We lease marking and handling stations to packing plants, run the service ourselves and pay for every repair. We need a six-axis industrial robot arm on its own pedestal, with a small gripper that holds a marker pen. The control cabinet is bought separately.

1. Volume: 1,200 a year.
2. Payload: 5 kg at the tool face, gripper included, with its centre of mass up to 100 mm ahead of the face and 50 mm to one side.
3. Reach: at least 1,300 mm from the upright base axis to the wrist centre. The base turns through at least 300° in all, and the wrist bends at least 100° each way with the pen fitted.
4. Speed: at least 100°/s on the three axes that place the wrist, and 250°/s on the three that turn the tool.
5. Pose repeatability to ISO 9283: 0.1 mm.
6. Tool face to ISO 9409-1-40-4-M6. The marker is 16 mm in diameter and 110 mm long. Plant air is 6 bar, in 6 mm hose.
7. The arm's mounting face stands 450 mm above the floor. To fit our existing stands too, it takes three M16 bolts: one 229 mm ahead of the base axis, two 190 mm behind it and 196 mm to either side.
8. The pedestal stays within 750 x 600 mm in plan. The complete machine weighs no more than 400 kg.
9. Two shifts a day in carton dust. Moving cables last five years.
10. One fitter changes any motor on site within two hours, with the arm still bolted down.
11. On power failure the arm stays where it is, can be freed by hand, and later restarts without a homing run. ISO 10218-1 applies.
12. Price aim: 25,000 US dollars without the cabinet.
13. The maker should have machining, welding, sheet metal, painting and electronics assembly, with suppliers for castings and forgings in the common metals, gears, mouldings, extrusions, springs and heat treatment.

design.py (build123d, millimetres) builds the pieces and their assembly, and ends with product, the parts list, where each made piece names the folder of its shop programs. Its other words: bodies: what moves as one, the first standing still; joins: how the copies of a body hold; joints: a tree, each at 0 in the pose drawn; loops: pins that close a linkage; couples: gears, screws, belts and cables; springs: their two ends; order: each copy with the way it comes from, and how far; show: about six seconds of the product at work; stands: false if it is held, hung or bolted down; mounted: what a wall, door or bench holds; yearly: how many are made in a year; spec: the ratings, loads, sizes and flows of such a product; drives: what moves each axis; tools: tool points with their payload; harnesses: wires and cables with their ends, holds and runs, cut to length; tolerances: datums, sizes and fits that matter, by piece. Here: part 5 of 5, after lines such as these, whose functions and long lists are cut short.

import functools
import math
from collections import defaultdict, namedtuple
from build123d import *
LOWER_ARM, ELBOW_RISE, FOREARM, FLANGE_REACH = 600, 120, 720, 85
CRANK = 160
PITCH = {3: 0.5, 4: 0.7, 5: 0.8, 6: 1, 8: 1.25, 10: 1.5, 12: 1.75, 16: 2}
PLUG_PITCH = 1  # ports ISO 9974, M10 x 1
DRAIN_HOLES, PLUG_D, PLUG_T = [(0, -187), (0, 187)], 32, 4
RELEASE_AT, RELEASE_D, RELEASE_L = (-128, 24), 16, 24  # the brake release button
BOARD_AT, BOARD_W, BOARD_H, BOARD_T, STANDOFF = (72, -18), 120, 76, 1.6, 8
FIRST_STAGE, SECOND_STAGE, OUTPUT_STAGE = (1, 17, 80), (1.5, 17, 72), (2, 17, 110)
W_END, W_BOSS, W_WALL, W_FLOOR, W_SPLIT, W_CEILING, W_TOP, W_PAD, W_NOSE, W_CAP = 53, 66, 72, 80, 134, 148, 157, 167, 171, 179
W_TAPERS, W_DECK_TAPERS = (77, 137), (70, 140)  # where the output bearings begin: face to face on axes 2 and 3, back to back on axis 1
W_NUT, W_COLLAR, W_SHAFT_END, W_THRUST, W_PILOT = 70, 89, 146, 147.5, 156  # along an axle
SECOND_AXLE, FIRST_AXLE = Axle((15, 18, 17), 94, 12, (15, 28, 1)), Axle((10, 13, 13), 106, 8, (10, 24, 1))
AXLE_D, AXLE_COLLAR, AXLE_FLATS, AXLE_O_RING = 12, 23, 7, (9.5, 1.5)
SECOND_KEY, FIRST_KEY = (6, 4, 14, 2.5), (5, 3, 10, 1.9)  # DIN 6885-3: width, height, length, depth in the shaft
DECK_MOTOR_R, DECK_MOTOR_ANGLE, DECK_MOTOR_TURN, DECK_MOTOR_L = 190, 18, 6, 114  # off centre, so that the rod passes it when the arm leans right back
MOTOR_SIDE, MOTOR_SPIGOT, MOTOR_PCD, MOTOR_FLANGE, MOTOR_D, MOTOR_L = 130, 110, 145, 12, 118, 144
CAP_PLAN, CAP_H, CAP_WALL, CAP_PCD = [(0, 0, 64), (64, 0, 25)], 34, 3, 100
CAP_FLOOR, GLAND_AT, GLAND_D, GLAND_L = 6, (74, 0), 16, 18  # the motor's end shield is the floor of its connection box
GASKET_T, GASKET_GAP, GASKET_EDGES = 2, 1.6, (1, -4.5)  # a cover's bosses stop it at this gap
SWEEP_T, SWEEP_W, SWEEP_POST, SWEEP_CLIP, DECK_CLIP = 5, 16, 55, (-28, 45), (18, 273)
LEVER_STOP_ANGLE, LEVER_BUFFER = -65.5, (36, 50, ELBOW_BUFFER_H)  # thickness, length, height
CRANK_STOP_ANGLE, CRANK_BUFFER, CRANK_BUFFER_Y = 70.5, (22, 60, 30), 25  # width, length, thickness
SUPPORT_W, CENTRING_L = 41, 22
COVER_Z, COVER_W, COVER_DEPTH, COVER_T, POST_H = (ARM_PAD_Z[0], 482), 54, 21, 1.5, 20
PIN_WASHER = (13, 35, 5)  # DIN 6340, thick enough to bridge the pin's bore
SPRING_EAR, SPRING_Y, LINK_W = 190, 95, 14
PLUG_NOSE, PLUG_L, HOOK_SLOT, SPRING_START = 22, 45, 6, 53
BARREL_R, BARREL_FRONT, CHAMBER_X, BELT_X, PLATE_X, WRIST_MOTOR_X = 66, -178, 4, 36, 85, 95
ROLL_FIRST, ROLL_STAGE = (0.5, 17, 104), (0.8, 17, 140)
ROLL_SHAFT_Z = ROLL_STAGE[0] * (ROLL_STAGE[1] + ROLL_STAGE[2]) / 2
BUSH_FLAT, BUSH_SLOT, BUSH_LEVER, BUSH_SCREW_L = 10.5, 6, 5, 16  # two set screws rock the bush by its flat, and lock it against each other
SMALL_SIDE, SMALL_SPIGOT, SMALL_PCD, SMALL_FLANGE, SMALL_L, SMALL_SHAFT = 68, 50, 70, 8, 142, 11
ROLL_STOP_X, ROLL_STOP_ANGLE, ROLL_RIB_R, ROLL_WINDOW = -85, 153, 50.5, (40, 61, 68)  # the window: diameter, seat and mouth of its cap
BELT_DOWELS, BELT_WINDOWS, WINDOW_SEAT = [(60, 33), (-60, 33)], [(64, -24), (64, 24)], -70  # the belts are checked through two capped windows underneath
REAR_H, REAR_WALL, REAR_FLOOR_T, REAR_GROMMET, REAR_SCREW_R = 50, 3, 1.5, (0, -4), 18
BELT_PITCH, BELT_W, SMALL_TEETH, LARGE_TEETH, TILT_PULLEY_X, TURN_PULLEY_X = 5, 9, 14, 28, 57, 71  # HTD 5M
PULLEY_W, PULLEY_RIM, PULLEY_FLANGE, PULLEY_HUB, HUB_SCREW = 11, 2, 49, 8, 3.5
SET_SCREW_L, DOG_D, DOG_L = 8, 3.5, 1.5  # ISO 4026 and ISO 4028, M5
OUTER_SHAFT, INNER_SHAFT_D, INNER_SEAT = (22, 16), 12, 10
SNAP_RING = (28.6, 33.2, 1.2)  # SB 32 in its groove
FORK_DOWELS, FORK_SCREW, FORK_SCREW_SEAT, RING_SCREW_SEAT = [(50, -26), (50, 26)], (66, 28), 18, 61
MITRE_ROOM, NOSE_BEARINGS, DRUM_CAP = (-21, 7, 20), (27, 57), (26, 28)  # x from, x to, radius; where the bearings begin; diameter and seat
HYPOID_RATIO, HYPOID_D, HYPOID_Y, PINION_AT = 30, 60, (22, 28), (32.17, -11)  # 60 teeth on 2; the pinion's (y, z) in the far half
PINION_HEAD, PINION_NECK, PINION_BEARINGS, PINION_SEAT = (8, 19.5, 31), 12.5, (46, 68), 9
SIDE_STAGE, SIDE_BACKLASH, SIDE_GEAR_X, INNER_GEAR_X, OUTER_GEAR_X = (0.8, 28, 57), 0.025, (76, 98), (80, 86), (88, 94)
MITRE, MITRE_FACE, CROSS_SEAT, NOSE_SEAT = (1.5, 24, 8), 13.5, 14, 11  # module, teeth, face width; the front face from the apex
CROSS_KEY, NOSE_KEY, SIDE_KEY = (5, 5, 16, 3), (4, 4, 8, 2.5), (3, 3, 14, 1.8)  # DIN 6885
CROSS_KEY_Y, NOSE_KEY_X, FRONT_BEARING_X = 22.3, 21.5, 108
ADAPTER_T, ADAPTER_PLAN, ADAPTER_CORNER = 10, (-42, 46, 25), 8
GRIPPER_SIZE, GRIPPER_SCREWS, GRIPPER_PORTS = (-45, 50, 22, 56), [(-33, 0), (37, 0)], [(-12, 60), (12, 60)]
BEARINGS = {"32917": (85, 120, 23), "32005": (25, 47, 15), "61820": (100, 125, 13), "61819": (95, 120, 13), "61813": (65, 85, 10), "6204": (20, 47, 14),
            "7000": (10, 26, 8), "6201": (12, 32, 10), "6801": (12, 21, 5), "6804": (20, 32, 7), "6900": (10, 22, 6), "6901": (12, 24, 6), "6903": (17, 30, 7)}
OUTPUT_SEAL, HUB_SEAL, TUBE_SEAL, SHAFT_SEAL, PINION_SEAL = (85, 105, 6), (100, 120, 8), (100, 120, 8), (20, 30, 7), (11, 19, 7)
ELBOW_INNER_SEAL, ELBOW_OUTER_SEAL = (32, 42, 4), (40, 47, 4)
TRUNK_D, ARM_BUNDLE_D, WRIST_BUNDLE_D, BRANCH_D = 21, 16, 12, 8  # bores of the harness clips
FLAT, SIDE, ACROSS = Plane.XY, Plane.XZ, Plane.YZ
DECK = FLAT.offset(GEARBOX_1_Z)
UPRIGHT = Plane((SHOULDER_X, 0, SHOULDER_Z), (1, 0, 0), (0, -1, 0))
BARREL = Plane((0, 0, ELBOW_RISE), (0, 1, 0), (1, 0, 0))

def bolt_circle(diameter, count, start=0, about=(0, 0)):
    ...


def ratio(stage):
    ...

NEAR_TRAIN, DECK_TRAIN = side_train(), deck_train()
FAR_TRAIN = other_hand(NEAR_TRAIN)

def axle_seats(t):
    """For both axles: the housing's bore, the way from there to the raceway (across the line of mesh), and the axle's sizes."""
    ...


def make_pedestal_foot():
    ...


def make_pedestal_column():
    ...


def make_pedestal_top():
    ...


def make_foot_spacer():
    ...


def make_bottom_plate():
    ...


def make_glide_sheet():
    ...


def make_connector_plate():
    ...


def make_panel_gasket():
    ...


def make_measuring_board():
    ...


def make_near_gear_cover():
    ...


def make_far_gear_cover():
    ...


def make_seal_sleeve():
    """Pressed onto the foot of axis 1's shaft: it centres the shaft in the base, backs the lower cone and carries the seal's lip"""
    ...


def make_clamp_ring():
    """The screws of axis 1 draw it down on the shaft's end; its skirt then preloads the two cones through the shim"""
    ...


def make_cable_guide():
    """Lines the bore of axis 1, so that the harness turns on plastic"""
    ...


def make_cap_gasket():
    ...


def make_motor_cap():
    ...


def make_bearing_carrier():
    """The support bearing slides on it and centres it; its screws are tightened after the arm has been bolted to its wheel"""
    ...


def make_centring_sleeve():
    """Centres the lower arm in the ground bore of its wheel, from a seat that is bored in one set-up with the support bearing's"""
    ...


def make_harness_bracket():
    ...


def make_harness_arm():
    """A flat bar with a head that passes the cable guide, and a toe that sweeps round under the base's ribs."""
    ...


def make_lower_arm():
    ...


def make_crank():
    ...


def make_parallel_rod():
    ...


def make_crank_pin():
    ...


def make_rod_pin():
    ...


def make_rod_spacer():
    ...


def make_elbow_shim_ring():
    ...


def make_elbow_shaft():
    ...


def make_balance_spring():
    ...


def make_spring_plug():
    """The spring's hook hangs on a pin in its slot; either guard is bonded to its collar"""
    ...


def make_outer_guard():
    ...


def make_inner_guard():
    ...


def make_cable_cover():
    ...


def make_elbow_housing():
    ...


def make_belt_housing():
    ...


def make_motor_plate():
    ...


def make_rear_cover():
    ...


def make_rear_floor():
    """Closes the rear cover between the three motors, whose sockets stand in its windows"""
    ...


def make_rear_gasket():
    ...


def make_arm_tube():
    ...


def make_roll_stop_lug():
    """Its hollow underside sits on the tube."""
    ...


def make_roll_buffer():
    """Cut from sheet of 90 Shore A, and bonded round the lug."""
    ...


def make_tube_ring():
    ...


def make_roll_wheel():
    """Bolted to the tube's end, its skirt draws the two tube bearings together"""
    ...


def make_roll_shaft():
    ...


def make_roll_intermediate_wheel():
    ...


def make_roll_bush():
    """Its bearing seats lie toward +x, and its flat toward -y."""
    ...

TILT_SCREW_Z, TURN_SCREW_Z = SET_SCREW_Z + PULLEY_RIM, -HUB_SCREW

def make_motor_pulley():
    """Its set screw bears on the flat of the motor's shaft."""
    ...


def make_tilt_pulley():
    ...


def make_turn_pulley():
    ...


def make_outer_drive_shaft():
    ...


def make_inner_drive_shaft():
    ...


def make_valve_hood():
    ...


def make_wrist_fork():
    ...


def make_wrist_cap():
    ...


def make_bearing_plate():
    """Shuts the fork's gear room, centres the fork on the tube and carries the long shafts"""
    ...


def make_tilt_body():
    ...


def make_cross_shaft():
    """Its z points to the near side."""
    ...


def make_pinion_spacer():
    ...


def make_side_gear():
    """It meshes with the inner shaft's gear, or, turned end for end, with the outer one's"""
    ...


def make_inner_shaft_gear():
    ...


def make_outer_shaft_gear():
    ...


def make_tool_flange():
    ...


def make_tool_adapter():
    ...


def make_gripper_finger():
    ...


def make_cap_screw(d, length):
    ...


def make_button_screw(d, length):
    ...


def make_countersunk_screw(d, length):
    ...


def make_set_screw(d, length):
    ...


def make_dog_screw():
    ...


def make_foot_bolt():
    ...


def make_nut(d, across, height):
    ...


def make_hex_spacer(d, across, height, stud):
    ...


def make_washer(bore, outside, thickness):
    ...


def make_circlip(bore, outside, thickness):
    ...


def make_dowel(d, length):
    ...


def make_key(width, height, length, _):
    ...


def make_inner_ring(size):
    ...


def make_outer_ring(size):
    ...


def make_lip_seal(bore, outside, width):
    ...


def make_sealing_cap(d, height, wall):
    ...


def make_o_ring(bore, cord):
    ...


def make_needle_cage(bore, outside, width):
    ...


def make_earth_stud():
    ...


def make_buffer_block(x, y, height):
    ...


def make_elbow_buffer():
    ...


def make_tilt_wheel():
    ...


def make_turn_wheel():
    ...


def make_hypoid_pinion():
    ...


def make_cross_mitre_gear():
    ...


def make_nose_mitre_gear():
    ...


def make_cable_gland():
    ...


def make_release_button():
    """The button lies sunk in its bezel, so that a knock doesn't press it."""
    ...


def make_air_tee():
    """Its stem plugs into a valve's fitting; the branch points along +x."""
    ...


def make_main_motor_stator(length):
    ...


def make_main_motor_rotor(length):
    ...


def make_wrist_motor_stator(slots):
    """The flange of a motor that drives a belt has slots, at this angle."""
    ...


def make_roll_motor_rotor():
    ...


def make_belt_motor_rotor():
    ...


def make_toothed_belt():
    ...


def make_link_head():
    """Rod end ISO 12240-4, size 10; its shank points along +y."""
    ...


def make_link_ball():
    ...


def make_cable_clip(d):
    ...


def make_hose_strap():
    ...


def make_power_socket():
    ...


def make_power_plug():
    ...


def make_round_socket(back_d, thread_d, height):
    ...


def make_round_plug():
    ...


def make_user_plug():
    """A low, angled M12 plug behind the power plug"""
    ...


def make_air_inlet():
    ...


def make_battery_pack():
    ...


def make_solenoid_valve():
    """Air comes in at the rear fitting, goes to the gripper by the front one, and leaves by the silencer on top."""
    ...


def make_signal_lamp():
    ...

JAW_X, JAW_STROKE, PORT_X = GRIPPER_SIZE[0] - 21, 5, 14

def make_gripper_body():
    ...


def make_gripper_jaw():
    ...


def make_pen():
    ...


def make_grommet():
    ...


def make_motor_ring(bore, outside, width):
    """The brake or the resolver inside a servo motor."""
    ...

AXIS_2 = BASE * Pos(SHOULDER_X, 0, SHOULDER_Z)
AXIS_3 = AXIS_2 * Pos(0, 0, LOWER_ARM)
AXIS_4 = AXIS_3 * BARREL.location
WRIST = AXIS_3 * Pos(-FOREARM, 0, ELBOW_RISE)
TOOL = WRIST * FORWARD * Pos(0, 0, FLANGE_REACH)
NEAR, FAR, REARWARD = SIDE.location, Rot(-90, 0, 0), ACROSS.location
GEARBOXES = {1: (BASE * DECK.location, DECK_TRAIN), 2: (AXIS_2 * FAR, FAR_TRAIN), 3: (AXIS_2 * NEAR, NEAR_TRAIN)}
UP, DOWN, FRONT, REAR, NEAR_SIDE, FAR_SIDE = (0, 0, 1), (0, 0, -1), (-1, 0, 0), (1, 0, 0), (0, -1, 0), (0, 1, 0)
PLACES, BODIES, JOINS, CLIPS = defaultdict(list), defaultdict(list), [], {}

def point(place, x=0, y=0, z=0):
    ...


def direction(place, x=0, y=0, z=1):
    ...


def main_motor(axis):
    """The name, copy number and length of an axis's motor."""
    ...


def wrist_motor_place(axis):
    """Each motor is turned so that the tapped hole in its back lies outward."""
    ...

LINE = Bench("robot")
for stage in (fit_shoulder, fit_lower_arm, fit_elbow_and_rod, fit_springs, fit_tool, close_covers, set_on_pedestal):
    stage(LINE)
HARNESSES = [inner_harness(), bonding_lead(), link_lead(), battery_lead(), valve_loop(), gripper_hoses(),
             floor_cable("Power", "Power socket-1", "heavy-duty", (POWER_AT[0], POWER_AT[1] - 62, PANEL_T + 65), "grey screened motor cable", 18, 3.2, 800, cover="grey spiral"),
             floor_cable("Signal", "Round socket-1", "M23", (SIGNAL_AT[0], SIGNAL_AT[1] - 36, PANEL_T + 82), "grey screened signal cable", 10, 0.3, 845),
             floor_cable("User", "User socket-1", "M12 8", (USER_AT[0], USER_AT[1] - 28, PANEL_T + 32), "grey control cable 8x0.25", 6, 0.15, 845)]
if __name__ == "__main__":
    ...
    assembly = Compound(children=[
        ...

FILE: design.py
        *[place * make_o_ring(*AXLE_O_RING) for place in PLACES["Axle O-ring"]],  # Axle O-ring
        *[place * make_needle_cage(*SECOND_AXLE.cage) for place in PLACES["Second needle cage"]],  # Second needle cage
        *[place * make_needle_cage(*FIRST_AXLE.cage) for place in PLACES["First needle cage"]],  # First needle cage
        *[place * make_washer(*SECOND_AXLE.washer) for place in PLACES["Second thrust washer"]],  # Second thrust washer
        *[place * make_washer(*FIRST_AXLE.washer) for place in PLACES["First thrust washer"]],  # First thrust washer
        *[place * make_seal_sleeve() for place in PLACES["Seal sleeve"]],  # Seal sleeve
        *[place * make_clamp_ring() for place in PLACES["Clamp ring"]],  # Clamp ring
        *[place * make_lip_seal(*HUB_SEAL) for place in PLACES["Hub seal"]],  # Hub seal
        *[place * make_cable_guide() for place in PLACES["Cable guide"]],  # Cable guide
        *[place * make_o_ring(MOTOR_SPIGOT + 6, 2) for place in PLACES["Motor O-ring"]],  # Motor O-ring
        *[place * make_main_motor_stator(DECK_MOTOR_L) for place in PLACES["Deck motor stator"]],  # Deck motor stator
        *[place * make_main_motor_rotor(DECK_MOTOR_L) for place in PLACES["Deck motor rotor"]],  # Deck motor rotor
        *[place * make_motor_ring(16.4, 84, 26) for place in PLACES["Deck brake"]],  # Deck brake
        *[place * make_motor_ring(16.4, 52, 16) for place in PLACES["Deck resolver"]],  # Deck resolver
        *[place * make_cable_clip(8) for place in PLACES["Cable clip 8"]],  # Cable clip 8
        *[place * make_harness_bracket() for place in PLACES["Harness bracket"]],  # Harness bracket
        *[place * make_harness_arm() for place in PLACES["Harness arm"]],  # Harness arm
        *[place * make_hex_spacer(5, 8, SWEEP_POST, 7) for place in PLACES["Long spacer M5"]],  # Long spacer M5
        *[place * make_hex_spacer(5, 8, POST_H, 7) for place in PLACES["Hex spacer M5"]],  # Hex spacer M5
        *[place * make_cable_clip(16) for place in PLACES["Cable clip 16"]],  # Cable clip 16
        *[place * make_lower_arm() for place in PLACES["Lower arm"]],  # Lower arm
        *[place * make_elbow_buffer() for place in PLACES["Elbow buffer"]],  # Elbow buffer
        *[place * make_buffer_block(*LEVER_BUFFER) for place in PLACES["Lever buffer"]],  # Lever buffer
        *[place * make_buffer_block(*CRANK_BUFFER) for place in PLACES["Crank buffer"]],  # Crank buffer
        *[place * make_bearing_carrier() for place in PLACES["Bearing carrier"]],  # Bearing carrier
        *[place * make_centring_sleeve() for place in PLACES["Centring sleeve"]],  # Centring sleeve
        *[place * make_washer(8.7, 14, 1) for place in PLACES["Sealing washer"]],  # Sealing washer
        *[place * make_far_gear_cover() for place in PLACES["Far gear cover"]],  # Far gear cover
        *[place * make_main_motor_stator(MOTOR_L) for place in PLACES["Main motor stator"]],  # Main motor stator
        *[place * make_main_motor_rotor(MOTOR_L) for place in PLACES["Main motor rotor"]],  # Main motor rotor
        *[place * make_motor_ring(16.4, 84, 26) for place in PLACES["Main brake"]],  # Main brake
        *[place * make_motor_ring(16.4, 52, 16) for place in PLACES["Main resolver"]],  # Main resolver
        *[place * make_sealing_cap(125, W_CAP - W_NOSE, 2.5) for place in PLACES["Shoulder cap"]],  # Shoulder cap
        *[place * make_near_gear_cover() for place in PLACES["Near gear cover"]],  # Near gear cover
        *[place * make_crank() for place in PLACES["Crank"]],  # Crank
        *[place * make_arm_tube() for place in PLACES["Arm tube"]],  # Arm tube
        *[place * make_tube_ring() for place in PLACES["Tube ring"]],  # Tube ring
        *[place * make_elbow_housing() for place in PLACES["Elbow housing"]],  # Elbow housing
        *[place * make_cable_clip(12) for place in PLACES["Cable clip 12"]],  # Cable clip 12
        *[place * make_lip_seal(*TUBE_SEAL) for place in PLACES["Tube seal"]],  # Tube seal
        *[place * make_roll_wheel() for place in PLACES["Roll wheel"]],  # Roll wheel
        *[place * make_roll_stop_lug() for place in PLACES["Roll stop lug"]],  # Roll stop lug
        *[place * make_roll_buffer() for place in PLACES["Roll buffer"]],  # Roll buffer
        *[place * make_sealing_cap(ROLL_WINDOW[0], ROLL_WINDOW[2] - ROLL_WINDOW[1], 1.5) for place in PLACES["Window cap"]],  # Window cap
        *[place * make_dowel(6, 16) for place in PLACES["Dowel 6x16"]],  # Dowel 6x16
        *[place * make_belt_housing() for place in PLACES["Belt housing"]],  # Belt housing
        *[place * make_lip_seal(*SHAFT_SEAL) for place in PLACES["Shaft seal"]],  # Shaft seal
        *[place * make_lip_seal(*PINION_SEAL) for place in PLACES["Pinion seal"]],  # Pinion seal
        *[place * make_roll_bush() for place in PLACES["Roll bush"]],  # Roll bush
        *[place * make_roll_shaft() for place in PLACES["Roll shaft"]],  # Roll shaft
        *[place * make_roll_intermediate_wheel() for place in PLACES["Roll intermediate wheel"]],  # Roll intermediate wheel
        *[place * make_outer_drive_shaft() for place in PLACES["Outer drive shaft"]],  # Outer drive shaft
        *[place * make_inner_drive_shaft() for place in PLACES["Inner drive shaft"]],  # Inner drive shaft
        *[place * make_inner_shaft_gear() for place in PLACES["Inner shaft gear"]],  # Inner shaft gear
        *[place * make_outer_shaft_gear() for place in PLACES["Outer shaft gear"]],  # Outer shaft gear
        *[place * make_bearing_plate() for place in PLACES["Bearing plate"]],  # Bearing plate
        *[place * make_circlip(*SNAP_RING) for place in PLACES["Snap ring 32"]],  # Snap ring 32
        *[place * make_hypoid_pinion() for place in PLACES["Tilt pinion"]],  # Tilt pinion
        *[place * make_hypoid_pinion() for place in PLACES["Turn pinion"]],  # Turn pinion
        *[place * make_pinion_spacer() for place in PLACES["Pinion spacer"]],  # Pinion spacer
        *[place * make_circlip(22, 27.2, 1.2) for place in PLACES["Circlip 26"]],  # Circlip 26
        *[place * make_key(*SIDE_KEY) for place in PLACES["Side key"]],  # Side key
        *[place * make_side_gear() for place in PLACES["Side gear"]],  # Side gear
        *[place * make_nut(8, 13, 4) for place in PLACES["Thin nut M8"]],  # Thin nut M8
        *[place * make_wrist_fork() for place in PLACES["Wrist fork"]],  # Wrist fork
        *[place * make_tool_flange() for place in PLACES["Tool flange"]],  # Tool flange
        *[place * make_tilt_body() for place in PLACES["Tilt body"]],  # Tilt body
        *[place * make_washer(12.1, 15, 1) for place in PLACES["Shim washer"]],  # Shim washer
        *[place * make_tilt_wheel() for place in PLACES["Tilt wheel"]],  # Tilt wheel
        *[place * make_dowel(4, 10) for place in PLACES["Dowel 4x10"]],  # Dowel 4x10
        *[place * make_turn_wheel() for place in PLACES["Turn wheel"]],  # Turn wheel
        *[place * make_cross_shaft() for place in PLACES["Cross shaft"]],  # Cross shaft
        *[place * make_key(*CROSS_KEY) for place in PLACES["Cross key"]],  # Cross key
        *[place * make_cross_mitre_gear() for place in PLACES["Cross mitre gear"]],  # Cross mitre gear
        *[place * make_key(*NOSE_KEY) for place in PLACES["Nose key"]],  # Nose key

        *[place * make_nose_mitre_gear() for place in PLACES["Nose mitre gear"]],  # Nose mitre gear
        *[place * make_sealing_cap(DRUM_CAP[0], PLUG_T, 1.5) for place in PLACES["Drum cap"]],  # Drum cap
        *[place * make_wrist_cap() for place in PLACES["Wrist cap"]],  # Wrist cap
        *[place * make_tilt_pulley() for place in PLACES["Tilt pulley"]],  # Tilt pulley
        *[place * make_dog_screw() for place in PLACES["Dog screw"]],  # Dog screw
        *[place * make_turn_pulley() for place in PLACES["Turn pulley"]],  # Turn pulley
        *[place * make_motor_plate() for place in PLACES["Motor plate"]],  # Motor plate
        *[place * make_wrist_motor_stator(None) for place in PLACES["Roll motor stator"]],  # Roll motor stator
        *[place * make_roll_motor_rotor() for place in PLACES["Roll motor rotor"]],  # Roll motor rotor
        *[place * make_motor_ring(9.4, 46, 20) for place in PLACES["Roll brake"]],  # Roll brake
        *[place * make_motor_ring(9.4, 26.5, 16) for place in PLACES["Roll resolver"]],  # Roll resolver
        *[place * make_wrist_motor_stator(135) for place in PLACES["Tilt motor stator"]],  # Tilt motor stator
        *[place * make_belt_motor_rotor() for place in PLACES["Tilt motor rotor"]],  # Tilt motor rotor
        *[place * make_motor_ring(9.4, 46, 20) for place in PLACES["Tilt brake"]],  # Tilt brake
        *[place * make_motor_ring(9.4, 26.5, 16) for place in PLACES["Tilt resolver"]],  # Tilt resolver
        *[place * make_motor_pulley() for place in PLACES["Motor pulley"]],  # Motor pulley
        *[place * make_toothed_belt() for place in PLACES["Toothed belt"]],  # Toothed belt
        *[place * make_wrist_motor_stator(45) for place in PLACES["Turn motor stator"]],  # Turn motor stator
        *[place * make_belt_motor_rotor() for place in PLACES["Turn motor rotor"]],  # Turn motor rotor
        *[place * make_motor_ring(9.4, 46, 20) for place in PLACES["Turn brake"]],  # Turn brake
        *[place * make_motor_ring(9.4, 26.5, 16) for place in PLACES["Turn resolver"]],  # Turn resolver
        *[place * make_signal_lamp() for place in PLACES["Signal lamp"]],  # Signal lamp
        *[place * make_elbow_shim_ring() for place in PLACES["Elbow shim ring"]],  # Elbow shim ring
        *[place * make_elbow_shaft() for place in PLACES["Elbow shaft"]],  # Elbow shaft
        *[place * make_lip_seal(*ELBOW_INNER_SEAL) for place in PLACES["Elbow inner seal"]],  # Elbow inner seal
        *[place * make_lip_seal(*ELBOW_OUTER_SEAL) for place in PLACES["Elbow outer seal"]],  # Elbow outer seal
        *[place * make_parallel_rod() for place in PLACES["Parallel rod"]],  # Parallel rod
        *[place * make_circlip(41, 49.5, 1.75) for place in PLACES["Circlip 47"]],  # Circlip 47
        *[place * make_rod_spacer() for place in PLACES["Rod spacer"]],  # Rod spacer
        *[place * make_crank_pin() for place in PLACES["Crank pin"]],  # Crank pin
        *[place * make_rod_pin() for place in PLACES["Rod pin"]],  # Rod pin
        *[place * make_washer(*PIN_WASHER) for place in PLACES["Washer M12"]],  # Washer M12
        *[place * make_nut(12, 18, 6) for place in PLACES["Thin nut M12"]],  # Thin nut M12
        *[place * make_nut(12, 18, 10.8) for place in PLACES["Nut M12"]],  # Nut M12
        *[place * make_spring_plug() for place in PLACES["Spring plug"]],  # Spring plug
        *[place * make_link_head() for place in PLACES["Link head"]],  # Link head
        *[place * make_link_ball() for place in PLACES["Link ball"]],  # Link ball
        *[place * make_balance_spring() for place in PLACES["Balance spring"]],  # Balance spring
        *[place * make_inner_guard() for place in PLACES["Inner guard"]],  # Inner guard
        *[place * make_outer_guard() for place in PLACES["Outer guard"]],  # Outer guard
        *[place * make_valve_hood() for place in PLACES["Valve hood"]],  # Valve hood
        *[place * make_nut(5, 8, 4.7) for place in PLACES["Nut M5"]],  # Nut M5
        *[place * make_solenoid_valve() for place in PLACES["Solenoid valve"]],  # Solenoid valve
        *[place * make_air_tee() for place in PLACES["Air tee"]],  # Air tee
        *[place * make_hose_strap() for place in PLACES["Hose strap"]],  # Hose strap
        *[place * make_tool_adapter() for place in PLACES["Tool adapter"]],  # Tool adapter
        *[place * make_gripper_body() for place in PLACES["Gripper body"]],  # Gripper body
        *[place * make_gripper_jaw() for place in PLACES["Gripper jaw"]],  # Gripper jaw
        *[place * make_gripper_finger() for place in PLACES["Gripper finger"]],  # Gripper finger
        *[place * make_pen() for place in PLACES["Pen"]],  # Pen
        *[place * make_connector_plate() for place in PLACES["Connector plate"]],  # Connector plate
        *[place * make_panel_gasket() for place in PLACES["Panel gasket"]],  # Panel gasket
        *[place * make_power_socket() for place in PLACES["Power socket"]],  # Power socket
        *[place * make_round_socket(20, 22, 20) for place in PLACES["Round socket"]],  # Round socket
        *[place * make_round_socket(16, 12, 15) for place in PLACES["User socket"]],  # User socket
        *[place * make_earth_stud() for place in PLACES["Earth stud"]],  # Earth stud
        *[place * make_nut(5, 8, 4.7) for place in PLACES["Earth nut"]],  # Earth nut
        *[place * make_air_inlet() for place in PLACES["Air inlet"]],  # Air inlet
        *[place * make_release_button() for place in PLACES["Release button"]],  # Release button
        *[place * make_nut(RELEASE_D, 19, 3) for place in PLACES["Button nut"]],  # Button nut
        *[place * make_hex_spacer(3, 5.5, STANDOFF, 3) for place in PLACES["Hex spacer M3"]],  # Hex spacer M3
        *[place * make_measuring_board() for place in PLACES["Measuring board"]],  # Measuring board
        *[place * make_battery_pack() for place in PLACES["Battery pack"]],  # Battery pack
        *[place * make_bottom_plate() for place in PLACES["Bottom plate"]],  # Bottom plate
        *[place * make_glide_sheet() for place in PLACES["Glide sheet"]],  # Glide sheet
        *[place * make_motor_cap() for place in PLACES["Motor cap"]],  # Motor cap
        *[place * make_cap_gasket() for place in PLACES["Cap gasket"]],  # Cap gasket
        *[place * make_cable_gland() for place in PLACES["Cable gland"]],  # Cable gland
        *[place * make_cable_cover() for place in PLACES["Cable cover"]],  # Cable cover
        *[place * make_rear_cover() for place in PLACES["Rear cover"]],  # Rear cover
        *[place * make_rear_floor() for place in PLACES["Rear floor"]],  # Rear floor
        *[place * make_rear_gasket() for place in PLACES["Rear gasket"]],  # Rear gasket
        *[place * make_grommet() for place in PLACES["Grommet"]],  # Grommet
        *[place * make_pedestal_foot() for place in PLACES["Pedestal foot"]],  # Pedestal foot
        *[place * make_pedestal_column() for place in PLACES["Pedestal column"]],  # Pedestal column
        *[place * make_pedestal_top() for place in PLACES["Pedestal top"]],  # Pedestal top
        *[place * make_foot_spacer() for place in PLACES["Foot spacer"]],  # Foot spacer
        *[place * make_washer(17, 30, 3) for place in PLACES["Washer M16"]],  # Washer M16
        *[place * make_foot_bolt() for place in PLACES["Foot bolt"]],  # Foot bolt
        *[place * make_power_plug() for place in PLACES["Power plug"]],  # Power plug
        *[place * make_round_plug() for place in PLACES["Signal plug"]],  # Signal plug
        *[place * make_user_plug() for place in PLACES["User plug"]],  # User plug
        *[place * make_inner_ring("32917") for place in PLACES["Bearing 32917 inner ring"]],  # Bearing 32917 inner ring
        *[place * make_outer_ring("32917") for place in PLACES["Bearing 32917 outer ring"]],  # Bearing 32917 outer ring
        *[place * make_inner_ring("6204") for place in PLACES["Bearing 6204 inner ring"]],  # Bearing 6204 inner ring
        *[place * make_outer_ring("6204") for place in PLACES["Bearing 6204 outer ring"]],  # Bearing 6204 outer ring
        *[place * make_inner_ring("61820") for place in PLACES["Bearing 61820 inner ring"]],  # Bearing 61820 inner ring
        *[place * make_outer_ring("61820") for place in PLACES["Bearing 61820 outer ring"]],  # Bearing 61820 outer ring
        *[place * make_inner_ring("61819") for place in PLACES["Bearing 61819 inner ring"]],  # Bearing 61819 inner ring
        *[place * make_outer_ring("61819") for place in PLACES["Bearing 61819 outer ring"]],  # Bearing 61819 outer ring
        *[place * make_inner_ring("6804") for place in PLACES["Bearing 6804 inner ring"]],  # Bearing 6804 inner ring
        *[place * make_outer_ring("6804") for place in PLACES["Bearing 6804 outer ring"]],  # Bearing 6804 outer ring
        *[place * make_inner_ring("6900") for place in PLACES["Bearing 6900 inner ring"]],  # Bearing 6900 inner ring
        *[place * make_outer_ring("6900") for place in PLACES["Bearing 6900 outer ring"]],  # Bearing 6900 outer ring
        *[place * make_inner_ring("6801") for place in PLACES["Bearing 6801 inner ring"]],  # Bearing 6801 inner ring
        *[place * make_outer_ring("6801") for place in PLACES["Bearing 6801 outer ring"]],  # Bearing 6801 outer ring
        *[place * make_inner_ring("61813") for place in PLACES["Bearing 61813 inner ring"]],  # Bearing 61813 inner ring
        *[place * make_outer_ring("61813") for place in PLACES["Bearing 61813 outer ring"]],  # Bearing 61813 outer ring
        *[place * make_inner_ring("7000") for place in PLACES["Bearing 7000 inner ring"]],  # Bearing 7000 inner ring
        *[place * make_outer_ring("7000") for place in PLACES["Bearing 7000 outer ring"]],  # Bearing 7000 outer ring
        *[place * make_inner_ring("6903") for place in PLACES["Bearing 6903 inner ring"]],  # Bearing 6903 inner ring
        *[place * make_outer_ring("6903") for place in PLACES["Bearing 6903 outer ring"]],  # Bearing 6903 outer ring
        *[place * make_inner_ring("6901") for place in PLACES["Bearing 6901 inner ring"]],  # Bearing 6901 inner ring
        *[place * make_outer_ring("6901") for place in PLACES["Bearing 6901 outer ring"]],  # Bearing 6901 outer ring
        *[place * make_inner_ring("6201") for place in PLACES["Bearing 6201 inner ring"]],  # Bearing 6201 inner ring
        *[place * make_outer_ring("6201") for place in PLACES["Bearing 6201 outer ring"]],  # Bearing 6201 outer ring
        *[place * make_inner_ring("32005") for place in PLACES["Bearing 32005 inner ring"]],  # Bearing 32005 inner ring
        *[place * make_outer_ring("32005") for place in PLACES["Bearing 32005 outer ring"]],  # Bearing 32005 outer ring
        *[place * make_button_screw(5, 10) for place in PLACES["Button screw M5x10"]],  # Button screw M5x10
        *[place * make_button_screw(8, 16) for place in PLACES["Button screw M8x16"]],  # Button screw M8x16
        *[place * make_cap_screw(10, 30) for place in PLACES["Cap screw M10x30"]],  # Cap screw M10x30
        *[place * make_cap_screw(3, 30) for place in PLACES["Cap screw M3x30"]],  # Cap screw M3x30
        *[place * make_cap_screw(3, 6) for place in PLACES["Cap screw M3x6"]],  # Cap screw M3x6
        *[place * make_cap_screw(4, 10) for place in PLACES["Cap screw M4x10"]],  # Cap screw M4x10
        *[place * make_cap_screw(4, 12) for place in PLACES["Cap screw M4x12"]],  # Cap screw M4x12
        *[place * make_cap_screw(5, 16) for place in PLACES["Cap screw M5x16"]],  # Cap screw M5x16
        *[place * make_cap_screw(5, 20) for place in PLACES["Cap screw M5x20"]],  # Cap screw M5x20
        *[place * make_cap_screw(5, 40) for place in PLACES["Cap screw M5x40"]],  # Cap screw M5x40
        *[place * make_cap_screw(5, 55) for place in PLACES["Cap screw M5x55"]],  # Cap screw M5x55
        *[place * make_cap_screw(5, 60) for place in PLACES["Cap screw M5x60"]],  # Cap screw M5x60
        *[place * make_cap_screw(6, 12) for place in PLACES["Cap screw M6x12"]],  # Cap screw M6x12
        *[place * make_cap_screw(6, 30) for place in PLACES["Cap screw M6x30"]],  # Cap screw M6x30
        *[place * make_cap_screw(6, 70) for place in PLACES["Cap screw M6x70"]],  # Cap screw M6x70
        *[place * make_cap_screw(8, 130) for place in PLACES["Cap screw M8x130"]],  # Cap screw M8x130
        *[place * make_cap_screw(8, 140) for place in PLACES["Cap screw M8x140"]],  # Cap screw M8x140
        *[place * make_cap_screw(8, 20) for place in PLACES["Cap screw M8x20"]],  # Cap screw M8x20
        *[place * make_cap_screw(8, 25) for place in PLACES["Cap screw M8x25"]],  # Cap screw M8x25
        *[place * make_cap_screw(8, 30) for place in PLACES["Cap screw M8x30"]],  # Cap screw M8x30
        *[place * make_countersunk_screw(4, 12) for place in PLACES["Countersunk screw M4x12"]],  # Countersunk screw M4x12
        *[place * make_cap_screw(8, 30) for place in PLACES["Cover screw M8x30"]],  # Cover screw M8x30
        *[place * make_set_screw(5, 8) for place in PLACES["Set screw M5x8"]],  # Set screw M5x8
        *[place * make_set_screw(5, BUSH_SCREW_L) for place in PLACES["Set screw M5x16"]],  # Set screw M5x16
    ])

# ---------------------------------------------------------------- the product

ORANGE, GREY, BLACK = "#d8431c paint", "#8b8d8f paint", "#2c3036 paint"
IRON, DUCTILE, CAST_ALU, DIE_ALU, ALU = "cast iron", "ductile iron", "aluminium A356", "aluminium A380", "aluminium 6061-T6"
GEAR_STEEL, SHAFT_STEEL, TOUGH_STEEL, MILD, SHEET = "case-hardening steel 16MnCr5", "steel C45", "alloy steel 42CrMo4", "mild steel S235", "steel DC01"
MADE = [
    (MILD, GREY, ["Pedestal foot", "Pedestal column", "Pedestal top"]),
    (MILD, "#5d6066 paint", ["Foot spacer"]),
    (IRON, ORANGE, ["Base", "Gear pan", "Shoulder housing", "Near gear cover", "Far gear cover"]),
    (DUCTILE, ORANGE, ["Lower arm", "Crank", "Parallel rod"]),
    (CAST_ALU, ORANGE, ["Elbow housing", "Belt housing", "Wrist fork"]),
    (DIE_ALU, ORANGE, ["Motor cap", "Rear cover"]),
    ("cast steel", ORANGE, ["Tilt body"]),
    (SHEET, ORANGE, ["Bottom plate", "Connector plate", "Cable cover", "Rear floor"]),
    (SHEET, BLACK, ["Valve hood"]),
    (MILD, ORANGE, ["Harness bracket", "Harness arm"]),
    ("structural steel S355", ORANGE, ["Arm tube", "Bearing carrier", "Stop pin"]),
    ("structural steel S355", "steel", ["Tube ring", "Outer drive shaft"]),
    (GEAR_STEEL, "steel", ["Output wheel", "Second shaft", "Second wheel", "First shaft", "First wheel", "Roll shaft", "Side gear", "Inner shaft gear", "Outer shaft gear",
                           "Second axle", "First axle"]),
    (TOUGH_STEEL, "steel", ["Roll wheel", "Roll intermediate wheel", "Cross shaft", "Crank pin"]),
    (TOUGH_STEEL, ORANGE, ["Elbow shaft", "Rod pin"]),
    (TOUGH_STEEL, "blackened steel", ["Tool flange"]),
    (SHAFT_STEEL, "steel", ["Inner drive shaft", "Rod spacer", "Elbow shim ring", "Pinion spacer", "Roll bush", "Seal sleeve", "Clamp ring", "Centring sleeve", "Roll stop lug"]),
    ("acetal (POM)", "black plastic", ["Cable guide"]),
    ("PET", "black plastic", ["Glide sheet"]),
    ("rubber NBR", "black rubber", ["Roll buffer"]),
    ("rubber CR", "black rubber", ["Cap gasket", "Rear gasket", "Panel gasket"]),
    ("spring steel", "blackened steel", ["Balance spring"]),
    (ALU, ORANGE, ["Spring plug", "Outer guard", "Inner guard", "Motor plate", "Bearing plate"]),
    (ALU, "aluminium", ["Wrist cap", "Tool adapter", "Motor pulley", "Tilt pulley", "Turn pulley"]),
    ("phenolic laminate", "#96693c plastic", ["Gripper finger"]),
    ("FR4", "green plastic", ["Measuring board"]),
]


def thread(male, d, start, end, spot=(0, 0), pitch=None):
    return {"male": male, "d": d, "pitch": pitch or PITCH[d], "from": [*spot, start], "to": [*spot, end]}


def bought(name, material, finish, grams, *threads, **more):
    return {"bought": name, "material": material, "finish": finish, "grams": grams, **({"threads": list(threads)} if threads else {}), **more}


def servo(name, unit, grams, threads):
    """Stator, rotor, brake and resolver of one bought servo motor."""
    return {f"{name} motor stator": bought(unit, "aluminium", ORANGE, grams[0], *threads), f"{name} motor rotor": bought(unit, "steel", "steel", grams[1]),
            f"{name} brake": bought(unit, "steel", "blackened steel", grams[2]), f"{name} resolver": bought(unit, "steel", "copper", grams[3])}


LARGE_BEARINGS = {"32917": ("taper roller bearing", 780), "32005": ("taper roller bearing", 110), "61820": ("sealed ball bearing, clearance C3,", 310),
                  "61819": ("sealed ball bearing", 300), "61813": ("sealed ball bearing", 130), "7000": ("angular contact ball bearing", 19)}
SCREW_STANDARDS = {"Cap": ("ISO4762", "blackened steel"), "Cover": ("ISO4762", "#b83615 paint"), "Button": ("ISO7380", "zinc steel"),
                   "Countersunk": ("ISO10642", "zinc steel"), "Set": ("ISO4026", "blackened steel")}
BELT_MOTOR = "AC servo motor 250 W, 0.8 N m, 3000 rpm, with slotted flange, flat on the shaft, resolver and 24 V brake 1.3 N m"
HYPOID_SET = "hardened and lapped hypoid reducer set 60:2, module 1, 24 N m"
REAR_THREAD = [thread(False, 5, SMALL_L, SMALL_L - 13, (0, REAR_SCREW_R))]


def cap_threads(length):
    return [thread(False, 5, length + GASKET_GAP, length - 14, spot) for spot in bolt_circle(CAP_PCD, 4, 45)] + [thread(False, GLAND_D, length - CAP_FLOOR, length, GLAND_AT, 1.5)]


def screw(kind, size):
    standard, finish = SCREW_STANDARDS[kind]
    return {"bought": f"{standard} {size}", "finish": finish}


def bearing_ring(size, share):
    if size not in LARGE_BEARINGS:
        return {"bought": f"BEARING {size}"}
    kind, grams = LARGE_BEARINGS[size]
    return bought("{} {}, {} x {} x {}".format(kind, size, *BEARINGS[size]), "steel", "steel", round(grams * share))


def lip_seal(sizes, grams):
    return bought("shaft seal NBR {} x {} x {}".format(*sizes), "rubber NBR", "black rubber", grams)


PIECES = {
    **{name: {"folder": name.lower().replace(" ", "_"), "material": material, "finish": finish} for material, finish, names in MADE for name in names},
    **{name: screw(*name.split()[::2]) for name in PLACES if " screw M" in name},
    **{f"Bearing {size} {ring} ring": bearing_ring(size, share) for size in BEARINGS for ring, share in (("inner", 0.4), ("outer", 0.6))},
    **servo("Deck", "AC servo motor 0.8 kW, 2.55 N m, 3000 rpm, with pinion, resolver and 24 V brake 5 N m", (3000, 1000, 800, 150), cap_threads(DECK_MOTOR_L)),
    **servo("Main", "AC servo motor 1 kW, 3.2 N m, 3000 rpm, with pinion, resolver and 24 V brake 5 N m", (3800, 1500, 800, 150), cap_threads(MOTOR_L)),
    **servo("Roll", "AC servo motor 250 W, 0.8 N m, 3000 rpm, with pinion, resolver and 24 V brake 1.3 N m", (1350, 520, 250, 70), REAR_THREAD),
    **servo("Tilt", BELT_MOTOR, (1350, 490, 250, 70), REAR_THREAD),
    **servo("Turn", BELT_MOTOR, (1350, 490, 250, 70), REAR_THREAD),
    **{f"{name} wheel": bought(HYPOID_SET, "steel", "steel", grams) for name, grams in (("Tilt", 95), ("Turn", 120))},
    **{f"{name} pinion": bought(HYPOID_SET, "steel", "steel", 50, thread(True, 8, SIDE_GEAR_X[1] + 5, SIDE_GEAR_X[1] - 1)) for name in ("Tilt", "Turn")},
    **{f"{name} mitre gear": bought(f"hardened and ground mitre gear, module 1.5, 24 teeth, bore {bore} with keyway", "steel", "steel", 45)
       for name, bore in (("Cross", CROSS_SEAT), ("Nose", NOSE_SEAT))},
    "Elbow inner seal": lip_seal(ELBOW_INNER_SEAL, 4),
    "Elbow outer seal": lip_seal(ELBOW_OUTER_SEAL, 4),
    "Output seal": lip_seal(OUTPUT_SEAL, 35),
    "Hub seal": lip_seal(HUB_SEAL, 50),
    "Tube seal": lip_seal(TUBE_SEAL, 50),
    "Shaft seal": lip_seal(SHAFT_SEAL, 6),
    "Pinion seal": lip_seal(PINION_SEAL, 3),
    "Motor O-ring": {"bought": "ORING 116x2", "material": "rubber NBR"},
    "Axle O-ring": {"bought": "ORING {}x{}".format(*AXLE_O_RING), "material": "rubber NBR"},
    **{f"{name} needle cage": bought("needle roller bearing cage K {} x {} x {}".format(*axle.cage), "steel", "steel", grams)
       for name, axle, grams in (("Second", SECOND_AXLE, 5), ("First", FIRST_AXLE, 2))},
    **{f"{name} thrust washer": bought("hardened thrust washer AS {} x {} x {}".format(*axle.washer), "steel", "steel", 3) for name, axle in (("Second", SECOND_AXLE), ("First", FIRST_AXLE))},
    "Window cap": bought("sealing cap VK 40 x 7", "rubber NBR", "black rubber", 10),
    "Shoulder cap": bought("sealing cap VK 125 x 8", "rubber NBR", "black rubber", 105),
    "Sealing cap": bought("sealing cap VK 32 x 4", "rubber NBR", "black rubber", 5),
    "Drum cap": bought("sealing cap VK 26 x 4", "rubber NBR", "black rubber", 4),
    **{name: bought("screw plug ISO 9974-4 M10x1 with its captive NBR seal", "steel", finish, 8, thread(True, 10, 0, -8, pitch=PLUG_PITCH))
       for name, finish in (("Screw plug", "blackened steel"), ("Oil plug", SCREW_STANDARDS["Cover"][1]))},
    "Breather": bought("breather plug M5 with sintered filter", "steel", "blackened steel", 2, thread(True, 5, 0, -5)),
    "Sealing washer": bought("bonded sealing washer for M8, 8.7 x 14 x 1", "steel", "zinc steel", 0.6),
    "Preload shim": bought("shim ring 85 x 95 x 0.5", "steel", "steel", 6),
    "Shoulder buffer": bought("polyurethane buffer block 40 x 30 x 14, 95 Shore A", "TPU", "black rubber", 18),
    "Elbow buffer": bought("polyurethane buffer roll 36 x 18, 95 Shore A, orange", "TPU", "#c93c19 plastic", 19),
    "Lever buffer": bought("polyurethane buffer block 50 x 36 x 18, 95 Shore A, orange", "TPU", "#c93c19 plastic", 35),
    "Crank buffer": bought("polyurethane buffer block 60 x 22 x 30, 95 Shore A", "TPU", "black rubber", 41),
    "Stop sleeve": bought("polyurethane buffer sleeve 16 x 32 x 24", "TPU", "#b5301a plastic", 17),
    **{f"{name} key": bought("parallel key DIN 6885 {} x {} x {}".format(*key), "steel", "steel", round(0.007 * math.prod(key[:3]), 1))
       for name, key in (("First", FIRST_KEY), ("Second", SECOND_KEY), ("Cross", CROSS_KEY), ("Nose", NOSE_KEY), ("Side", SIDE_KEY))},
    "Dowel 8x20": {"bought": "ISO2338 8x20"},
    "Dowel 6x16": {"bought": "ISO2338 6x16"},
    "Dowel 4x10": {"bought": "ISO2338 4x10"},
    "Dog screw": bought("dog-point set screw ISO 4028 M5 x 8", "steel", "blackened steel", 1, thread(True, 5, 0, DOG_L - SET_SCREW_L)),
    "Earth screw": bought("earthing screw M5 x 10 with a ribbed head", "steel", "zinc steel", 2, thread(True, 5, 0, -10)),
    "Earth stud": {"bought": "STUD M5x12"},
    "Earth nut": bought("earthing nut M5 with a ribbed face", "steel", "zinc steel", 1.2, thread(False, 5, 0, 4.7)),
    "Foot bolt": {"bought": "ISO4017 M16x110", "finish": "blackened steel"},
    "Washer M16": {"bought": "ISO7089 M16"},
    "Washer M12": bought("hardened washer DIN 6340 {} x {} x {}".format(*PIN_WASHER), "steel", "blackened steel", 32),
    "Thin nut M12": {"bought": "ISO4035 M12"},
    "Nut M12": {"bought": "ISO4032 M12"},
    "Thin nut M8": {"bought": "ISO4035 M8"},
    "Nut M5": {"bought": "ISO4032 M5"},
    "Shim washer": bought("shim washer 12 x 15 x 1", "steel", "steel", 0.5),
    "Circlip 47": bought("circlip DIN 472 47", "spring steel", "blackened steel", 6, flexible=True),
    "Snap ring 32": bought("snap ring SB 32, a circlip without lugs", "spring steel", "blackened steel", 2, flexible=True),
    "Circlip 26": bought("bevelled circlip for a bore of 26, which takes up end play", "spring steel", "blackened steel", 1.5, flexible=True),
    "Hex spacer M5": bought("hexagon spacer M5 x 20, male and female", "steel", "zinc steel", 8, thread(True, 5, 0, -7), thread(False, 5, POST_H, POST_H - 10)),
    "Long spacer M5": bought("hexagon spacer M5 x 55, male and female", "steel", "zinc steel", 23, thread(True, 5, 0, -7), thread(False, 5, SWEEP_POST, SWEEP_POST - 10)),
    "Hex spacer M3": bought("hexagon spacer M3 x 8, male and female", "brass", "brass", 2, thread(True, 3, 0, -3), thread(False, 3, STANDOFF, STANDOFF - 6)),
    "Link head": bought("rod end bearing ISO 12240-4 M10", "steel", "zinc steel", 50, {"male": True, "d": 10, "pitch": 1.5, "from": [0, 19, 0], "to": [0, 48, 0]}),
    "Link ball": bought("rod end bearing ISO 12240-4 M10", "steel", "steel", 15),
    "Toothed belt": bought("toothed belt HTD 215-5M-9", "rubber CR", "black rubber", 12),
    **{f"Cable clip {d}": bought(f"hinged harness clamp {d} x 12, screwed down open and latched by hand", "PA6", "black plastic", 1 + d // 4) for d in (TRUNK_D, ARM_BUNDLE_D, WRIST_BUNDLE_D, BRANCH_D)},
    "Hose strap": bought("double-loop cable tie 5 x 400", "PA6", "#d9d4c8 plastic", 3, flexible=True),
    "Grommet": bought("split cable grommet 18 x 3", "rubber CR", "black rubber", 2),
    "Cable gland": bought("cable gland M16 x 1.5, IP68, for 5 to 9 mm", "brass", "nickel", 20, thread(True, GLAND_D, 0, -CAP_FLOOR - 2, pitch=1.5)),
    "Release button": bought("guarded push button 16 mm, momentary, one changeover contact, 24 V 5 A, IP65", "stainless steel", "steel", 18, thread(True, RELEASE_D, 0, -14, pitch=1)),
    "Button nut": bought("panel nut M16 x 1", "brass", "nickel", 3, thread(False, RELEASE_D, 0, 3, pitch=1)),
    "Air tee": bought("plug-in tee for 6 mm hose, 10 bar", "PBT-GF30", "black plastic", 6),
    "Power socket": bought("heavy-duty connector 10 B, 42 poles, 10 A", "aluminium", "#6f767d paint", 190),
    "Power plug": bought("heavy-duty connector 10 B, 42 poles, 10 A", "aluminium", "#a7adb2 paint", 260),
    "Round socket": bought("M23 flange socket, 12 poles", "zinc", "nickel", 45, thread(True, 22, 20, 7, pitch=1)),
    "Signal plug": bought("M23 angled plug, 12 poles", "zinc", "nickel", 130, thread(False, 22, 8, 20, pitch=1)),
    "User socket": bought("M12 flange socket, 8 poles", "zinc", "nickel", 25, thread(True, 12, 15, 5, pitch=1)),
    "User plug": bought("M12 angled plug, 8 poles", "TPU", "black plastic", 14, thread(False, 12, 7, 15, pitch=1)),
    "Air inlet": bought("bulkhead push-in fitting M12 for 6 mm hose, 10 bar", "brass", "nickel", 22, thread(True, 12, 0, -16)),
    "Battery pack": bought("lithium primary backup battery 3.6 V 5.2 Ah with fuse", "ABS", "#2d5fa8 plastic", 45),
    "Solenoid valve": bought("3/2 solenoid valve 24 V 1 W, 8 bar, with push-in fittings at 1 and 2 and a silencer at 3", "aluminium", "#4b5258 paint", 140),
    "Signal lamp": bought("signal lamp 24 V 1 W with bracket", "PC", "#7c1420 plastic", 60),
    "Gripper body": bought("pneumatic parallel gripper, bore 25, 6 bar, with a spring that keeps the jaws shut", "aluminium", "#c9c7c2 paint", 420),
    "Gripper jaw": bought("pneumatic parallel gripper, bore 25, 6 bar, with a spring that keeps the jaws shut", "steel", "blackened steel", 45),
    "Pen": bought("marker pen 16 x 110", "PP", "#1b2a8c plastic", 14, prop=True),
}


def hinge(name, parent, body, place, axis, **more):
    return {"name": name, "type": "hinge", "on": parent, "moves": body, "at": point(place), "axis": axis, **more}


def gearing(follows, drive, factor, *between):
    return {"follows": follows, "drive": drive, "ratio": factor, "between": between}


JOINTS = [
    hinge("axis 1", "base", "shoulder", GEARBOXES[1][0] * Pos(0, 0, 118), UP, range=[-170, 170]),
    hinge("axis 2", "shoulder", "lower arm", AXIS_2, NEAR_SIDE, range=[-70, 70]),
    hinge("axis 3", "lower arm", "upper arm", AXIS_3, NEAR_SIDE, range=[-65, 70]),
    hinge("axis 4", "upper arm", "tube", AXIS_4, REAR, range=[-150, 150]),
    hinge("axis 5", "tube", "tilt body", WRIST, NEAR_SIDE, range=[-115, 115]),  # the robot's own range; with this pen it ends at 110, short of the tube
    hinge("axis 6", "tilt body", "flange", TOOL, FRONT, range=[-300, 300]),
    hinge("crank", "shoulder", "crank", AXIS_2, NEAR_SIDE),
    hinge("rod", "crank", "rod", AXIS_2 * Pos(CRANK, 0, 0), NEAR_SIDE),
    hinge("roll shaft", "upper arm", "roll shaft", AXIS_4 * Pos(0, ROLL_SHAFT_Z, BELT_X), REAR),
    hinge("outer shaft", "tube", "outer shaft", WRIST * Pos(FRONT_BEARING_X, 0, 0), REAR),
    hinge("inner shaft", "tube", "inner shaft", WRIST * Pos(OUTER_GEAR_X[0], 0, 0), REAR),
    *[hinge(name, "tube", name, WRIST * Rot(turn, 0, 0) * Pos(PINION_BEARINGS[0], *PINION_AT), REAR) for name, turn in (("tilt pinion", 0), ("turn pinion", 180))],
    hinge("cross shaft", "tilt body", "cross shaft", WRIST, NEAR_SIDE),
    *[hinge(f"rotor {axis}", "upper arm", f"rotor {axis}", wrist_motor_place(axis), REAR) for axis in (4, 5, 6)],
    # Air opens and shuts the jaws, with 65 N each, and a spring keeps them shut without it; one piston moves both at once
    *[{"name": jaw, "type": "slide", "on": "flange", "moves": jaw, "at": point(TOOL, GRIPPER_SIZE[0], 0, ADAPTER_T + GRIPPER_SIZE[3] / 2),
       "axis": way, "range": [0, JAW_STROKE], "holds_by": "load"} for jaw, way in (("near jaw", NEAR_SIDE), ("far jaw", FAR_SIDE))],
]
LOOPS = [{"between": ["rod", "upper arm"], "at": point(AXIS_3, CRANK), "axis": NEAR_SIDE}]
# Motors 5 and 6 are geared 29.5:1. Each train is listed against its own axis; the controller adds what axes 4 and 5 carry along
# With all three wrist axes at full speed, motor 6 runs at 2850 rpm.
COUPLES = [
    gearing("roll shaft", "axis 4", -ratio(ROLL_STAGE), "Roll shaft-1", "Roll wheel-1"),
    gearing("rotor 4", "roll shaft", -ratio(ROLL_FIRST), "Roll motor rotor-1", "Roll intermediate wheel-1"),
    {**gearing("tilt pinion", "axis 5", HYPOID_RATIO, "Tilt pinion-1", "Tilt wheel-1"), "unit": True},
    gearing("outer shaft", "tilt pinion", -1 / ratio(SIDE_STAGE), "Outer shaft gear-1", "Side gear-1"),
    {"follows": "rotor 5", "drive": "outer shaft", "between": ["Motor pulley-1", "Tilt pulley-1"], "belt": "Toothed belt-1"},
    gearing("cross shaft", "axis 6", -1, "Cross mitre gear-1", "Nose mitre gear-1"),
    {**gearing("turn pinion", "cross shaft", -HYPOID_RATIO, "Turn pinion-1", "Turn wheel-1"), "unit": True},
    gearing("inner shaft", "turn pinion", -1 / ratio(SIDE_STAGE), "Inner shaft gear-1", "Side gear-2"),
    {"follows": "rotor 6", "drive": "inner shaft", "between": ["Motor pulley-2", "Turn pulley-1"], "belt": "Toothed belt-2"},
]
SPRINGS = []
for n, output, sign in ((1, "axis 1", 1), (2, "axis 2", 1), (3, "crank", -1)):
    box, layout = GEARBOXES[n]
    JOINTS += [hinge(f"{name} {n}", "shoulder", f"{name} {n}", box * Pos(*spot, level), direction(box))
               for name, spot, level in (("second shaft", layout.second, 118), ("first shaft", layout.first, 118), ("rotor", layout.motor, W_PAD))]
    COUPLES += [gearing(f"second shaft {n}", output, sign * ratio(OUTPUT_STAGE), f"Second shaft-{n}", f"Output wheel-{n}"),
                gearing(f"first shaft {n}", f"second shaft {n}", -ratio(SECOND_STAGE), f"First shaft-{n}", f"Second wheel-{n}"),
                gearing(f"rotor {n}", f"first shaft {n}", -ratio(FIRST_STAGE), "{} motor rotor-{}".format(*main_motor(n)), f"First wheel-{n}")]
for n, label, y in ((1, "near spring", -SPRING_Y), (2, "far spring", SPRING_Y)):
    ear = AXIS_2 * Pos(0, y, SPRING_EAR)
    JOINTS += [hinge(f"{label} swing", "shoulder", f"{label} foot", ear, NEAR_SIDE),
               {"name": f"{label} stretch", "type": "slide", "on": f"{label} foot", "moves": f"{label} head", "at": point(ear, z=250), "axis": UP, "range": [0, 160]}]
    LOOPS.append({"between": [f"{label} head", "lower arm"], "at": point(AXIS_3, y=y), "axis": NEAR_SIDE})
    SPRINGS.append({"copy": f"Balance spring-{n}", "from": [f"{label} foot", point(ear, z=SPRING_START)],
                    "to": [f"{label} head", point(AXIS_3, y=y, z=-SPRING_START)]})


def dowel_holes(*joints, zone=0.045):
    """The dowel holes of each joint (plane, spots, level) are held to a close position."""
    return [{"at": point(plane.location, *spot, level), "position": zone} for plane, spots, level in joints for spot in spots]


def gear_bores(plane, t, end, side=1):
    """The three bores on the output side (0) or the motor side (1) of a gearbox stay well within the throw of its axles; the large housing has the wider band."""
    bores = [((0, 0), W_DECK_TAPERS if t == DECK_TRAIN else W_TAPERS), *[(spot, (W_FLOOR, W_THRUST)) for spot, _, _ in axle_seats(t)]]
    features = [{"at": point(plane.location, *spot, side * (levels[end] + 5)), "position": 0.055 if plane is FLAT else 0.07} for spot, levels in bores]
    if t == DECK_TRAIN:
        features[0]["size"] = [-0.02, 0.02]
    return features

CLOSE_FEATURES = {
    "Gear pan": dowel_holes((FLAT, DECK_TRAIN.dowels, W_SPLIT - 4)) + gear_bores(FLAT, DECK_TRAIN, 0),
    "Shoulder housing": [*dowel_holes((DECK, DECK_TRAIN.dowels, W_SPLIT + 4), *[(UPRIGHT, NEAR_TRAIN.dowels, side * (W_SPLIT - 4)) for side in (1, -1)], zone=0.055),
                         *gear_bores(DECK, DECK_TRAIN, 1), *gear_bores(UPRIGHT, NEAR_TRAIN, 0), *gear_bores(UPRIGHT, NEAR_TRAIN, 0, -1)],
    "Lower arm": [{"at": point(NEAR, z=level), "position": 0.05} for level in (SUPPORT_W + 6, 6 - W_END)],
    "Near gear cover": dowel_holes((FLAT, NEAR_TRAIN.dowels, W_SPLIT + 4)) + gear_bores(FLAT, NEAR_TRAIN, 1),
    "Far gear cover": dowel_holes((FLAT, FAR_TRAIN.dowels, W_SPLIT + 4)) + gear_bores(FLAT, FAR_TRAIN, 1),
    "Elbow housing": dowel_holes((BARREL, BELT_DOWELS, BELT_X - 4)),
    "Belt housing": dowel_holes((ACROSS, BELT_DOWELS, BELT_X + 4), (ACROSS, BELT_DOWELS, PLATE_X - 4)),
    "Motor plate": dowel_holes((FLAT, BELT_DOWELS, 4)),
    "Wrist fork": dowel_holes((SIDE, FORK_DOWELS, -4)),
    # The holes for the dog points set the inner shaft's end play
    **{name: dowel_holes(*[(plane, [(0, FOREARM + start + PULLEY_W - screw)], d / 2 - 1) for plane in (ACROSS, SIDE)], zone=0.2)
       for name, start, screw, d in (("Outer drive shaft", TILT_PULLEY_X, TILT_SCREW_Z, SHAFT_SEAL[0]), ("Inner drive shaft", TURN_PULLEY_X, TURN_SCREW_Z, INNER_SHAFT_D))},
}
TOLERANCES = {name: {"general": "ISO 2768-mK", "features": features} for name, features in CLOSE_FEATURES.items()}


def drive(axis, motor, copy, rated, peak, speed, **more):
    return {"joint": f"axis {axis}", "by": [f"{motor} motor stator-{copy}", f"{motor} motor rotor-{copy}"], "rated": rated, "peak": peak, "speed": speed, "brake": True, **more}


def pose(seconds, *angles):
    return {"move": {f"axis {k + 1}": angle for k, angle in enumerate(angles)}, "seconds": seconds}


product = {
    "name": "Six-axis industrial robot arm",
    "yearly": 1200,
    "pieces": PIECES,
    "bodies": dict(BODIES),
    "joins": JOINS,
    "joints": JOINTS,
    "loops": LOOPS,
    "couples": COUPLES,
    "springs": SPRINGS,
    # Motor 6 turns with axis 4 as well as with axis 5
    "drives": [drive(1, "Deck", 1, 300, 400, 120), drive(2, "Main", 1, 370, 600, 120), drive(3, "Main", 2, 200, 250, 120, **{"with": "axis 2"}),
               drive(4, "Roll", 1, 18, 25, 280), drive(5, "Tilt", 1, 14, 25, 280, **{"with": "axis 4"}), drive(6, "Turn", 1, 6, 10, 280, **{"with": "axis 5"})],
    "tools": [{"on": "Tool flange-1", "at": point(TOOL), "payload_kg": 5}],
    "harnesses": HARNESSES,
    "order": LINE.steps,
    "show": [pose(1.4, 50, 30, 10, 0, -40, 0), pose(1, 20, 42, -8, 0, -34, 0), pose(1.6, -60, -30, -10, 100, 70, 120), pose(1.2, -25, 10, 30, -70, -50, -90), pose(1.2, 0, 0, 0, 0, 0, 0)],
    "tolerances": TOLERANCES,
    "stands": False,
    "mounted": ["Pedestal foot-1"],
    "spec": {"grams": 340000, "mates": [["Tool flange-1", "PCD 40"]]},
}
